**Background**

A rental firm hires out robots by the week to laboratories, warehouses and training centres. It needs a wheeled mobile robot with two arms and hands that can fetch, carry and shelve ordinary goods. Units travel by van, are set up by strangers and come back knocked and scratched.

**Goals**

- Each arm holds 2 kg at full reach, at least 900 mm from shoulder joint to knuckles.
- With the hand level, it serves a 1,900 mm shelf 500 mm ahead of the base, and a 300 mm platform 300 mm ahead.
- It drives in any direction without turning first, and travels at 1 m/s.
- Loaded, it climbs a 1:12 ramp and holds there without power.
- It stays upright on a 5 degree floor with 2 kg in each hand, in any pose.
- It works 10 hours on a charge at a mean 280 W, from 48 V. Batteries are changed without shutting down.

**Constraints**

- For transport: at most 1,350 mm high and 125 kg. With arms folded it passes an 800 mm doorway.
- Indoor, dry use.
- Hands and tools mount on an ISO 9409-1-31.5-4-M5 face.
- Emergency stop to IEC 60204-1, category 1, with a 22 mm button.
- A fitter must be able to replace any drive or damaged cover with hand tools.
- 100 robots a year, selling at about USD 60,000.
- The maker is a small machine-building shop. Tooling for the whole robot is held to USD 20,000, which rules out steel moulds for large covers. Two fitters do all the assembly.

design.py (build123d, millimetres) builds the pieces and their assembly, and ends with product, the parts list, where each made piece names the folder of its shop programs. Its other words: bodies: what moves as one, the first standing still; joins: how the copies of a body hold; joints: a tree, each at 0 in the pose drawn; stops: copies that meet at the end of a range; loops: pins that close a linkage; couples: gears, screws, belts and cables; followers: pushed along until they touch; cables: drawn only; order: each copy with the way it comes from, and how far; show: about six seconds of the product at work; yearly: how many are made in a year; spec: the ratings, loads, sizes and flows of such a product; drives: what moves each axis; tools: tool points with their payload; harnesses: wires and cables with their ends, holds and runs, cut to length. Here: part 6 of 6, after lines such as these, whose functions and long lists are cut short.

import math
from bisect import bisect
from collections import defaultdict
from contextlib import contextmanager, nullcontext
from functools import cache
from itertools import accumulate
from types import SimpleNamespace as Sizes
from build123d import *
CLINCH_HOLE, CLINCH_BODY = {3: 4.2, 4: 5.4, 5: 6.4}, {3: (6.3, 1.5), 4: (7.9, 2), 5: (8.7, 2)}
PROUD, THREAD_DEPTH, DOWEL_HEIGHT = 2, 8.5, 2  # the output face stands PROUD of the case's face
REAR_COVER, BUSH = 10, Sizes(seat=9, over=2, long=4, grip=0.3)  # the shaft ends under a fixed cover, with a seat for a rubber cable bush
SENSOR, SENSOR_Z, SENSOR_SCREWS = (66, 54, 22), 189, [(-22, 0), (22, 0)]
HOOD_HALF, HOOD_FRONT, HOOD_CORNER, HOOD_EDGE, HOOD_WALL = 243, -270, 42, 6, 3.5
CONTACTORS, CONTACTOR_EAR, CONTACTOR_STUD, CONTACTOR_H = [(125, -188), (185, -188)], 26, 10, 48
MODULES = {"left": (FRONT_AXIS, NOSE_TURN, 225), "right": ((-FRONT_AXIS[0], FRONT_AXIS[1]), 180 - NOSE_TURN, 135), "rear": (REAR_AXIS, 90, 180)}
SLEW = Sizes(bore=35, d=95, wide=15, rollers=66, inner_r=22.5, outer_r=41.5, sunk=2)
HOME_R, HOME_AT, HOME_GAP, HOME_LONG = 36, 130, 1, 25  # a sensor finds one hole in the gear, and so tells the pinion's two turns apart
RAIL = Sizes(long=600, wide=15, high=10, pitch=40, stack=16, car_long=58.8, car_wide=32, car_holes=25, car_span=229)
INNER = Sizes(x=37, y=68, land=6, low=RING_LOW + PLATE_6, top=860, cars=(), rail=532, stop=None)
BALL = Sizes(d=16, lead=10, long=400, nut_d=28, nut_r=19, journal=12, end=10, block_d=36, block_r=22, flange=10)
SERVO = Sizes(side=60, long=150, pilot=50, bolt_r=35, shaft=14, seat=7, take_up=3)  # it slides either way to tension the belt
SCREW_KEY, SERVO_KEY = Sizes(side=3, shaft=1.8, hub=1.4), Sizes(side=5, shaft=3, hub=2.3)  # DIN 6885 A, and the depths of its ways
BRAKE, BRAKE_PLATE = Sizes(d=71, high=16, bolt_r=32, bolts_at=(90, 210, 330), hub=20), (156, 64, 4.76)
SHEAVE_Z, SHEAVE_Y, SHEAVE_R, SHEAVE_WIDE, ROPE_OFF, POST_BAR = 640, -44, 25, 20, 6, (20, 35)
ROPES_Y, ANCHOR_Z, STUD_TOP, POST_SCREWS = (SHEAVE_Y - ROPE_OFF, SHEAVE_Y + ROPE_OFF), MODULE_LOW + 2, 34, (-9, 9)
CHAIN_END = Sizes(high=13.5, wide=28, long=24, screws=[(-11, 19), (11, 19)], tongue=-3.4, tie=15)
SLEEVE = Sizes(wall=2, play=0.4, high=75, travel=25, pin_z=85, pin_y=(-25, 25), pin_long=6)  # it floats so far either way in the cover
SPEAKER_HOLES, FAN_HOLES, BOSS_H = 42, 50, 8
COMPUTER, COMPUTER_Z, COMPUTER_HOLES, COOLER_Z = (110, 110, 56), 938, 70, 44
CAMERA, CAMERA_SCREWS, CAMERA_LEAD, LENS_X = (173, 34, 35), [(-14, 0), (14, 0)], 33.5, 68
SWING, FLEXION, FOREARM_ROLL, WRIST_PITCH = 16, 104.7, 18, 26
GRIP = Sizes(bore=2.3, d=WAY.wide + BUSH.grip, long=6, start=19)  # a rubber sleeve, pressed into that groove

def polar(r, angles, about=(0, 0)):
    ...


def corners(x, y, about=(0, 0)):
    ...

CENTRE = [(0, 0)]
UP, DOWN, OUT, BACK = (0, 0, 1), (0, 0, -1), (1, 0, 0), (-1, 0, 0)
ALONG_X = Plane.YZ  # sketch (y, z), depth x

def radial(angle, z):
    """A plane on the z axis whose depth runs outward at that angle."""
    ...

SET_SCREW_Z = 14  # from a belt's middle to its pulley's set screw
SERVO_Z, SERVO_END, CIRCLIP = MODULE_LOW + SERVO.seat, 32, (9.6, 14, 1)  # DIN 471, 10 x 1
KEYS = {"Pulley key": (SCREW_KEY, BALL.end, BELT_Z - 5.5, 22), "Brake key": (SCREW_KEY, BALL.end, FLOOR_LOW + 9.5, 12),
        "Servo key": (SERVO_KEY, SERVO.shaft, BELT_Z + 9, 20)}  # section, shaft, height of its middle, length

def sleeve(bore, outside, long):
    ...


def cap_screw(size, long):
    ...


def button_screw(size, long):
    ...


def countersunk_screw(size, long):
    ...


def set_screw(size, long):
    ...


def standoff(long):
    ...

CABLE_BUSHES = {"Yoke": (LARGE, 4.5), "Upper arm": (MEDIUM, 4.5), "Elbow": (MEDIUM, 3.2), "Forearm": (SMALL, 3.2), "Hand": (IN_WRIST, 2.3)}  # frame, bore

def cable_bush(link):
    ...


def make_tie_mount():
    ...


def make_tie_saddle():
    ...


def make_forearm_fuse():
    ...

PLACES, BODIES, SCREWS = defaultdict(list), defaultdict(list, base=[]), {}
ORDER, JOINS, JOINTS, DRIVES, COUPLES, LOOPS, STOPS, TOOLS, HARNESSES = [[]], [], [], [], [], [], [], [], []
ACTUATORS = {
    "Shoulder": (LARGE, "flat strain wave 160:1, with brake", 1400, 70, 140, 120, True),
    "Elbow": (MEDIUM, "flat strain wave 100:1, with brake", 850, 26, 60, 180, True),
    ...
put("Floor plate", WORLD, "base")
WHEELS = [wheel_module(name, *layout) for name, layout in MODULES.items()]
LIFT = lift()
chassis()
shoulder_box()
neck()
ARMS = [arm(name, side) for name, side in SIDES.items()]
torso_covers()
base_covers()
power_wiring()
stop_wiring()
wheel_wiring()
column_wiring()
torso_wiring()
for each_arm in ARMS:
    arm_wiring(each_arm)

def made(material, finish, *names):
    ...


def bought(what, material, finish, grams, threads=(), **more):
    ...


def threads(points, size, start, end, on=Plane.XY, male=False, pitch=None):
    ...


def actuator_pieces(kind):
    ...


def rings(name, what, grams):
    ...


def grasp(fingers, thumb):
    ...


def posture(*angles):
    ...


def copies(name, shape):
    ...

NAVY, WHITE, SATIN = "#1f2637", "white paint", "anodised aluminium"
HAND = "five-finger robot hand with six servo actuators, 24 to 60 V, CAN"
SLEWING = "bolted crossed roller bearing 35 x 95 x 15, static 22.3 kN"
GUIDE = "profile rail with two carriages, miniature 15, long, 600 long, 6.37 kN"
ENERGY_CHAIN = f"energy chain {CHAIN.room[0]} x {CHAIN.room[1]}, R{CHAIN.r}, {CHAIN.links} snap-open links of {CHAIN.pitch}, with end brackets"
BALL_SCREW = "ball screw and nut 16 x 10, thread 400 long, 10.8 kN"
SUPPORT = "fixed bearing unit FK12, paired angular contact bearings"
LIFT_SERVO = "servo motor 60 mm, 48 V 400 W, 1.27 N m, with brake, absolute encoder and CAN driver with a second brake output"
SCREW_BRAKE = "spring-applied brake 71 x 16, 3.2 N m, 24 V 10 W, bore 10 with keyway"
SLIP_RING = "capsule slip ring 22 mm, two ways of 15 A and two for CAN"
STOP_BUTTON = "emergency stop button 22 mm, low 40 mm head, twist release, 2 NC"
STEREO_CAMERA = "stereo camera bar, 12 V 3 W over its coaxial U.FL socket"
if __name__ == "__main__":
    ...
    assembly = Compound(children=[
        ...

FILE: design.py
        *copies("Sleeve pin", standoff(SLEEVE.pin_long)),  # Sleeve pin
        *copies("Yoke cable bush", cable_bush("Yoke")),  # Yoke cable bush
        *copies("Upper arm cable bush", cable_bush("Upper arm")),  # Upper arm cable bush
        *copies("Elbow cable bush", cable_bush("Elbow")),  # Elbow cable bush
        *copies("Forearm cable bush", cable_bush("Forearm")),  # Forearm cable bush
        *copies("Hand cable bush", cable_bush("Hand")),  # Hand cable bush
        *copies("Cable grip", sleeve(GRIP.bore, GRIP.d, GRIP.long)),  # Cable grip
        *copies("Tie mount", make_tie_mount()),  # Tie mount
        *copies("Tie saddle", make_tie_saddle()),  # Tie saddle
        *copies("Forearm fuse", make_forearm_fuse()),  # Forearm fuse
        *copies("Button screw M3x6", button_screw(3, 6)),  # Button screw M3x6
        *copies("Button screw M3x8", button_screw(3, 8)),  # Button screw M3x8
        *copies("Button screw M3x10", button_screw(3, 10)),  # Button screw M3x10
        *copies("Button screw M3x12", button_screw(3, 12)),  # Button screw M3x12
        *copies("Button screw M3x16", button_screw(3, 16)),  # Button screw M3x16
        *copies("Button screw M4x8", button_screw(4, 8)),  # Button screw M4x8
        *copies("Button screw M4x10", button_screw(4, 10)),  # Button screw M4x10
        *copies("Button screw M4x12", button_screw(4, 12)),  # Button screw M4x12
        *copies("Button screw M4x14", button_screw(4, 14)),  # Button screw M4x14
        *copies("Button screw M5x12", button_screw(5, 12)),  # Button screw M5x12
        *copies("Button screw M6x16", button_screw(6, 16)),  # Button screw M6x16
        *copies("Cap screw M3x8", cap_screw(3, 8)),  # Cap screw M3x8
        *copies("Cap screw M3x10", cap_screw(3, 10)),  # Cap screw M3x10
        *copies("Cap screw M3x14", cap_screw(3, 14)),  # Cap screw M3x14
        *copies("Cap screw M3x16", cap_screw(3, 16)),  # Cap screw M3x16
        *copies("Cap screw M3x20", cap_screw(3, 20)),  # Cap screw M3x20
        *copies("Cap screw M3x30", cap_screw(3, 30)),  # Cap screw M3x30
        *copies("Cap screw M4x10", cap_screw(4, 10)),  # Cap screw M4x10
        *copies("Cap screw M4x12", cap_screw(4, 12)),  # Cap screw M4x12
        *copies("Cap screw M4x16", cap_screw(4, 16)),  # Cap screw M4x16
        *copies("Cap screw M4x18", cap_screw(4, 18)),  # Cap screw M4x18
        *copies("Cap screw M4x20", cap_screw(4, 20)),  # Cap screw M4x20
        *copies("Cap screw M4x30", cap_screw(4, 30)),  # Cap screw M4x30
        *copies("Cap screw M4x60", cap_screw(4, 60)),  # Cap screw M4x60
        *copies("Cap screw M5x12", cap_screw(5, 12)),  # Cap screw M5x12
        *copies("Cap screw M5x16", cap_screw(5, 16)),  # Cap screw M5x16
        *copies("Cap screw M5x20", cap_screw(5, 20)),  # Cap screw M5x20
        *copies("Cap screw M5x25", cap_screw(5, 25)),  # Cap screw M5x25
        *copies("Cap screw M5x30", cap_screw(5, 30)),  # Cap screw M5x30
        *copies("Cap screw M5x35", cap_screw(5, 35)),  # Cap screw M5x35
        *copies("Cap screw M6x20", cap_screw(6, 20)),  # Cap screw M6x20
        *copies("Cap screw M6x25", cap_screw(6, 25)),  # Cap screw M6x25
        *copies("Cap screw M6x30", cap_screw(6, 30)),  # Cap screw M6x30
        *copies("Cap screw M6x65", cap_screw(6, 65)),  # Cap screw M6x65
        *copies("Cap screw M6x75", cap_screw(6, 75)),  # Cap screw M6x75
        *copies("Countersunk screw M3x8", countersunk_screw(3, 8)),  # Countersunk screw M3x8
        *copies("Countersunk screw M3x12", countersunk_screw(3, 12)),  # Countersunk screw M3x12
        *copies("Set screw M4x6", set_screw(4, 6)),  # Set screw M4x6
        *copies("Set screw M4x10", set_screw(4, 10)),  # Set screw M4x10
    ])

product = {
    "name": "Feather two-arm wheeled robot",
    "yearly": 100,
    "pieces": {
        **made("aluminium 6061-T6", SATIN, "Shoulder collar", "Shoulder hub", "Shoulder housing", "Shoulder lid", "Upper roll housing",
               "Forearm roll housing", "Upper hub", "Forearm hub", "Upper spar drive half", "Upper spar idler half", "Forearm spar drive half",
               "Forearm spar cable half", "Shoulder drive cheek", "Shoulder idler cheek", "Elbow cheek", "Fork crown", "Motor leg", "Idler leg",
               "Wheel hub", "Neck turret", "Tilt horn", "Outer side", "Middle side"),
        **made("aluminium 7075-T6", SATIN, "Wrist crank", "Push rod", "Wrist gimbal", "Wrist drive bar", "Tool flange", "Wrist ear", "Hand adapter"),
        **made("aluminium 6061-T6", "aluminium", "Deck post", "Long spacer", "Short spacer", "Module plate", "Steering bridge", "Lift foot",
               "Stage floor", "Sheave post", "Cable mast", "Shoulder floor", "Shoulder side", "Shoulder roof", "Neck plate", "Stop block", "Hood cleat",
               "Castor post"),
        **made("aluminium 6063-T6", SATIN, "Inner tube", "Screw guard"),
        **made("aluminium 5052-H32", f"{NAVY} paint", "Front skirt", "Rear skirt", "Deck"),
        **made("aluminium 5052-H32", WHITE, "Cover channel", "Cover panel", "Stop plate"),
        **made("aluminium 5052-H32", "grey anodised aluminium", "Elbow cap"),
        **made("aluminium 5052-H32", "aluminium", "Computer tray", "Pack tray", "Rope keeper", "Outer web", "Middle web"),
        **made("mild steel S235", "black paint", "Floor plate"),
        **made("mild steel S235", f"{NAVY} paint", "Hood bracket"),
        **made("mild steel S235", "zinc steel", "Stage ring", "Brake plate"),
        **made("stainless steel 303", "stainless steel", "Cable trunnion"),
        **made("steel C45", "blackened steel", "Steering gear", "Steering pinion"),
        **made("acetal (POM)", "black plastic", "Outer cap", "Middle cap", "Sheave"),
        **made("HDPE", f"{NAVY} plastic", "Hood"),
        **made("PA12", WHITE, "Left upper front cover", "Left upper rear cover", "Right upper front cover", "Right upper rear cover",
               "Forearm rod cover", "Forearm cable cover", "Window plug", "Neck cap", "Camera bracket", "Yaw cap"),
        **made("PETG", WHITE, "Chest cover", "Back cover", "Belly cover", "Waist cover", "Guard sleeve"),
        **made("PA12", "#b4b6ba paint", "Shoulder shroud", "Elbow shroud"),
        **made("PA12", "grey plastic", "Mast head", "Cable post"),
        **made("PA12", "#2a2a2c plastic", "Wrist bumper", "Motor cover"),
        **made("TPU", "black rubber", "Tread"),
        **made("FR4", "green", "Power board", "Hub board"),
        **{name: entry for kind in ACTUATORS for name, entry in actuator_pieces(kind).items()},
        **rings("Idler bearing", "sealed ball bearing 6808-2RS, 40 x 52 x 7", 32),
        **rings("Bearing 6902", "sealed ball bearing 6902-2RS, 15 x 28 x 7, static 2.25 kN", 16),
        **rings("Bearing 6802", "sealed ball bearing 6802-2RS, 15 x 24 x 5", 7),
        **rings("Bearing 6801", "sealed ball bearing 6801-2RS, 12 x 21 x 5", 6),
        "Slewing outer ring": bought(SLEWING, "bearing steel", "ground steel", 360),
        "Slewing inner ring": bought(SLEWING, "bearing steel", "ground steel", 260, threads(polar(SLEW.inner_r, range(0, 360, 45)), 4, 0, SLEW.wide)),
        "Slip ring stator": bought(SLIP_RING, "ABS", "black plastic", 25),
        "Slip ring rotor": bought(SLIP_RING, "ABS", "black plastic", 15),
        "Home sensor": bought("Hall-effect gear sensor M5 x 25, 5 V, with lead", "stainless steel", "stainless steel", 3,
                              threads(CENTRE, 5, 0, HOME_LONG, male=True)),
        "Rail": bought(GUIDE, "bearing steel", "ground steel", 636),
        "Carriage": bought(GUIDE, "bearing steel", "ground steel", 92,
                           threads(corners(RAIL.car_holes / 2, RAIL.car_holes / 2), 3, RAIL.stack, RAIL.stack - 4.5)),
        "Energy chain": bought(ENERGY_CHAIN, "PA6-GF30", "black plastic", 130),
        "Chain bracket": bought(ENERGY_CHAIN, "PA6-GF30", "black plastic", 6,
                                threads(CHAIN_END.screws, 3, -CHAIN_END.high / 2, CHAIN_END.high / 2, ALONG_X)),
        "Ball screw": bought(BALL_SCREW, "bearing steel", "bright steel", 630, threads(CENTRE, BALL.journal, -37, -25, male=True, pitch=1)),
        "Ball nut": bought(BALL_SCREW, "bearing steel", "grey steel", 241),
        "Screw bearing housing": bought(SUPPORT, "steel", "blackened steel", 200),
        "Screw bearing race": bought(SUPPORT, "bearing steel", "ground steel", 45),
        "Lock nut": bought("bearing lock nut M12 x 1", "steel", "blackened steel", 15, threads(CENTRE, BALL.journal, 0, 8, pitch=1)),
        "Screw pulley": bought("timing pulley HTD 5M, 50 teeth, 15 mm belt, bore 10 with keyway", "aluminium", "aluminium", 250,
                               threads(CENTRE, 4, BALL.end / 2 + SCREW_KEY.hub, 16, radial(0, SET_SCREW_Z))),
        "Servo pulley": bought("timing pulley HTD 5M, 20 teeth, 15 mm belt, bore 14 with keyway", "aluminium", "aluminium", 42,
                               threads(CENTRE, 4, SERVO.shaft / 2 + SERVO_KEY.hub, 14, radial(0, SET_SCREW_Z))),
        "Lift belt": bought("timing belt round-tooth 5 mm, 15 wide, endless, 500 long, 100 teeth", "rubber", "black rubber", 25, flexible=True),
        "Lift servo case": bought(LIFT_SERVO, "aluminium", "black paint", 1400),
        "Lift servo rotor": bought(LIFT_SERVO, "steel", "bright steel", 350, threads(CENTRE, 5, -SERVO_END, 12 - SERVO_END)),
        **{name: bought(f"parallel key DIN 6885 A {key.side} x {key.side} x {long}", "steel C45", "bright steel", round(0.0075 * long * key.side ** 2, 1))
           for name, (key, _, _, long) in KEYS.items()},
        "Circlip": bought("circlip DIN 471, 10 x 1", "spring steel", "blackened steel", 0.4, flexible=True),
        "End washer": bought("shaft end washer 5.3 x 20 x 2", "steel", "zinc steel", 4.5),
        "Screw brake stator": bought(SCREW_BRAKE, "steel", "zinc steel", 340, threads(polar(BRAKE.bolt_r, BRAKE.bolts_at), 4, 0, THREAD_DEPTH)),
        "Screw brake rotor": bought(SCREW_BRAKE, "steel", "blackened steel", 60),
        "Buffer": bought("rubber buffer 25 x 30 with stud M6 x 10", "rubber", "black rubber", 26, threads(CENTRE, 6, 0, -10, male=True)),
        **{f"{name} liner": bought(f"nylon tube {d} x {d - 1}, cut to length", "PA12", "black plastic", 0.1)
           for name, d in (("Leg", 8), ("Trunnion", 11), ("Horn", 9))},
        "Rope stud": bought("swaged stud M5 on wire rope 2.5 mm, 7 x 19, 3.6 kN", "stainless steel", "stainless steel", 6.5,
                            threads(CENTRE, 5, -10, STUD_TOP, male=True)),
        "Nut": {"bought": "ISO4032 M5"},
        "Sheave bush": bought("sintered bronze bush 10 x 14 x 20", "sintered bronze", "bronze", 10),
        "Sheave axle": {"bought": "ISO2338 10x35"},
        "Spar dowel": {"bought": "ISO2338 4x12"},
        "Ear dowel": {"bought": "ISO2338 3x8"},
        "Flange dowel": {"bought": "ISO2338 5x10"},
        "Rod bush": bought("wrapped PTFE-lined bush 8 x 10 x 4", "bronze", "bronze", 0.9),
        "Rod pin": bought("low-head shoulder screw 8 x 6, M5, 12.9", "steel", "blackened steel", 3.6, threads(CENTRE, 5, 0, -5.5, male=True)),
        "Tilt pivot": bought("low-head shoulder screw 6 x 8, M4", "steel", "stainless steel", 3, threads(CENTRE, 4, 0, -4, male=True)),
        "Battery pack": bought("lithium battery pack 48 V 30 Ah with protection board, thermistors, switch and blind-mate socket", "aluminium",
                               "black paint", 12000),
        "Pack dock": bought("blind-mate battery dock 60 V 30 A", "PA6-GF30", "black plastic", 60),
        "Thumb screw": bought("knurled thumb screw M5 x 10", "steel", "blackened steel", 16, threads(CENTRE, 5, 0, -10, male=True)),
        "Ball castor": bought("ball transfer unit, ball 22, body 36, flange 45, 1.3 kN", "steel", "zinc steel", 140),
        "Contactor": bought("DC contactor 60 V 50 A with mirror contact, coil 24 V 3 W", "PA6-GF30", "black plastic", 130,
                            threads([(CONTACTOR_STUD, 0), (-CONTACTOR_STUD, 0)], 5, CONTACTOR_H, CONTACTOR_H + 10, male=True)),
        "Safety relay": bought("safety relay 24 V, two channels, monitored reset and feedback; 60 V 3 A contacts, two prompt and two that close "
                               "0.5 s and open 1.5 s later", "PA6", "yellow plastic", 200),
        "Braking resistor": bought("aluminium-housed braking resistor 4.7 ohm, 1 kJ a pulse, with thermal fuse", "aluminium", "aluminium", 150),
        "Reset button": bought("push button 16 mm, 1 NO, with lead", "PA6", "#2a56b0 plastic", 8, threads(CENTRE, 16, -12, -0.5, male=True, pitch=1)),
        "Reset button nut": bought("ring nut M16 x 1", "PA6", "grey plastic", 2, threads(CENTRE, 16, 0, 6, pitch=1)),
        "Deck grommet": bought("rubber grommet for a 36 mm hole", "rubber", "black rubber", 4),
        "Column grommet": bought("rubber grommet for a 24 mm hole", "rubber", "black rubber", 2),
        "Stop button body": bought(STOP_BUTTON, "PA6", "#d8cf2a plastic", 30, threads(CENTRE, 22, -16, -0.5, male=True, pitch=1.5)),
        "Stop button head": bought(STOP_BUTTON, "PA6", "#d8322a plastic", 14),
        "Stop button nut": bought("ring nut M22 x 1.5", "PA6", "grey plastic", 4, threads(CENTRE, 22, 0, 6, pitch=1.5)),
        "Range sensor": bought("solid-state range sensor 24 V 4 W, CAN", "PC", "black plastic", 90, threads(SENSOR_SCREWS, 3, 0, THREAD_DEPTH)),
        "Computer": bought("embedded AI computer 12 V 40 W with heat sink", "aluminium", "black anodised aluminium", 700,
                           threads(corners(COMPUTER_HOLES / 2, COMPUTER_HOLES / 2), 3, 0, THREAD_DEPTH)
                           + threads(corners(FAN_HOLES / 2, FAN_HOLES / 2), 3, COOLER_Z, COOLER_Z - THREAD_DEPTH)),
        "Screen": bought("touch screen 10.5 inch, USB-C, 5 V 6 W", "glass", "#050505 plastic", 380),
        "Loudspeaker": bought("loudspeaker 52 mm, 4 ohm, 3 W", "steel", "black plastic", 70),
        "Fan": bought("fan 60 mm, 12 V 1.6 W", "PBT-GF30", "black plastic", 30),
        "Camera body": bought(STEREO_CAMERA, "aluminium", "aluminium", 190, threads(CAMERA_SCREWS, 3, 0, THREAD_DEPTH)),
        "Camera glass": bought(STEREO_CAMERA, "PC", "#050505 plastic", 12),
        **{f"{name} palm": bought(HAND, "aluminium", WHITE, 430) for name in ("Left", "Right")},
        "Finger": bought(HAND, "aluminium", WHITE, 13),
        "Fingertip": bought(HAND, "aluminium", WHITE, 10),
        "Finger link": bought(HAND, "steel", "bright steel", 2),
        "Thumb root": bought(HAND, "aluminium", "#2a2a2c plastic", 45),
        "Thumb": bought(HAND, "aluminium", WHITE, 12),
        "Thumb tip": bought(HAND, "PA6", "#2a2a2c plastic", 3),
        "Insert": {"bought": "INSERT M4x6"},
        **{f"Clinch nut M{size}": {"bought": f"CLINCH M{size}"} for size in CLINCH_HOLE},
        "Tapping screw": {"bought": "TAPPING 2.9x9.5"},
        "Hood nut": bought("flanged, knurled press-in insert M4", "brass", "brass", 2, threads(CENTRE, 4, 0.2 - HOOD_WALL, 3)),
        "Standoff": {"bought": "STANDOFF M3x10"},
        "Sleeve pin": {"bought": "STANDOFF M3x6"},
        **{f"{link} cable bush": bought(f"slit rubber strain relief bush {bore} for a {unit.bore + BUSH.over} mm hole", "rubber", "black rubber", 0.5)
           for link, (unit, bore) in CABLE_BUSHES.items()},
        "Cable grip": bought("silicone rubber tube 2.3 x 5.3, cut to length", "rubber", "black rubber", 0.15),
        "Tie mount": bought("self-adhesive cable tie mount 9.5 mm", "PA6", "black plastic", 0.15),
        "Tie saddle": bought("screw-down cable tie saddle M3, heat-stabilised", "PA6", "black plastic", 0.2),
        "Forearm fuse": bought("potted electronic fuse 60 V 5 A, with leads; it resets with the supply", "PA6", "black plastic", 4),
        **SCREWS,
    },
    "bodies": dict(BODIES),
    "joins": JOINS,
    "joints": JOINTS,
    "stops": STOPS,
    "loops": LOOPS,
    "couples": COUPLES,
    "followers": [{"joint": "sleeve", "between": ["Guard sleeve-1", "Deck-1"], "toward": -1}],
    "drives": DRIVES,
    "tools": TOOLS,
    # Rails
    #   BUS       48 V 30 A    either pack alone, through its 30 A fuse and its ideal diode on the power board
    #   LOGIC     48 V 3 A     from BUS, never switched; up the column to the hub board
    #   +24V      24 V 3 A     step-down converter on the power board: safety relay, contactor coils, and SENSOR behind a 1 A fuse
    #   DRIVE     48 V 25 A    from BUS through its fuse and two contactors in series; precharged through a contact of the safety relay.
    #                          Fused into COLUMN 15 A, LIFT 7.5 A, the WHEELs and STEERINGs, and 7.5 A for the chopper's pulses, which hold it under 57 V
    #   WHEELs    48 V 10 A    each. A wheel takes 3.7 A, and 11.1 at its peak, which its fuse bears for minutes; wires (AWG16), plugs (13 A) and
    #                          slip ring (15 A) bear it without end
    #   STEERINGs 48 V 3 A     each, on a fuse of its own: 0.8 A, and 2.4 at its peak
    #   ARMs      48 V 7.5 A   each, and NECK 48 V 2 A: from COLUMN, fused on the hub board
    #   FOREARMs  48 V 5 A     each, from its ARM through an electronic fuse in the upper arm
    #   +12V      12 V 5 A     step-down converter on the hub board, from LOGIC: computer, and FAN_SUPPLY behind a 0.5 A fuse
    #   Every drive gets its rated torque at its full speed, and its peak for a second. All at once would ask 46 A, so moves that run together
    #   are slowed to the rails' currents.
    # Loads; each actuator, the lift's servo and each hand holds its own driver and encoders, and switches its brake if it has one
    #   steering actuators             STEERING and the body's CAN, by the module lead; that CAN runs at 500 kbit/s, and so bears stubs of 1.1 m
    #   wheel actuators                WHEEL from the module lead and CAN from the steering's outlet, by stator lead, slip ring and rotor lead
    #   home sensors                   each on its steering actuator's input, by the home lead
    #   lift servo                     LIFT and the body's CAN, by the lift lead; it switches the screw's brake too, by the brake lead
    #   braking resistor               the power board's chopper, by the resistor lead
    #   arm actuators and hand         ARM, from the elbow on FOREARM, and that arm's CAN, by the arm lead and the links through the hollow shafts
    #   neck actuators                 NECK and the body's CAN, by neck lead and neck link
    #   range sensor                   SENSOR and the body's CAN, by the sensor lead
    #   camera, screen, loudspeaker    the computer's ports, each by its lead; the three CANs reach the computer by the computer link
    #   fans                           the computer's on its port, by the cooler lead; the back cover's on FAN_SUPPLY, by the fan lead
    #   stop button                    two NC contacts, by the stop lead, to the safety relay. RUN falls at once and the hub board ramps all drives
    #                                  down; after 1.5 s both contactors drop and the brakes close (IEC 60204-1, stop category 1)
    #   reset button                   the safety relay, by the reset lead; it acts only if both contactors' mirror contacts show them open
    "harnesses": HARNESSES,
    "cables": [{"d": 2.5, "finish": "stainless steel", "through": [
        ["base", [-SHEAVE_R, y, ANCHOR_Z + STUD_TOP], UP], ["middle stage", [-SHEAVE_R, y, SHEAVE_Z], UP], ["middle stage", [0, y, SHEAVE_Z + SHEAVE_R], OUT],
        ["middle stage", [SHEAVE_R, y, SHEAVE_Z], DOWN], ["torso", [SHEAVE_R, y, INNER.low + STUD_TOP], DOWN]]} for y in ROPES_Y],
    "order": ORDER[0],
    "show": [
        {"move": posture(0, -95, 90, -15, -FOREARM_ROLL, -WRIST_PITCH, 0) | grasp(-80, 0)
         | {"lift": 0, "neck tilt": 35, "left steering": -135, "right steering": -45, "rear steering": -90}, "seconds": 1.5},
        {"move": posture(30, -104, 90, -50, -FOREARM_ROLL, -WRIST_PITCH, 15) | grasp(-30, 70)
         | {f"{name} wheel": -180 for name in MODULES}, "seconds": 1},
        {"move": posture(70, -104, 90, -65, -FOREARM_ROLL, -45, 15) | grasp(-30, 70) | {"lift": 200, "neck tilt": 0, "neck pan": 20}, "seconds": 2.7},
        {"move": posture(70, -90, 90, -65, 20, -45, -20) | grasp(-80, 0) | {"neck pan": -20}, "seconds": 1},
    ],
    # With its payloads it stands at 14 degrees with the lift down, and raised at 8 with the arms in front. Sideways and rearward it may lean
    # on a castor. While it drives, the controller shortens the reach there,
    # so that the centre of mass stays a tenth of its height inside the triangle of the wheels' contact points. Its ramps are
    # 0.9 m/s2, and it drives over 0.4 m/s only with the lift down and a fifth of that height to spare, which the brakes cannot upset.
    # The watts are the packs' mean over a charge.
    "spec": {"grams": 105000, "volts": 48, "watts": 280, "run_hours": 10},
}
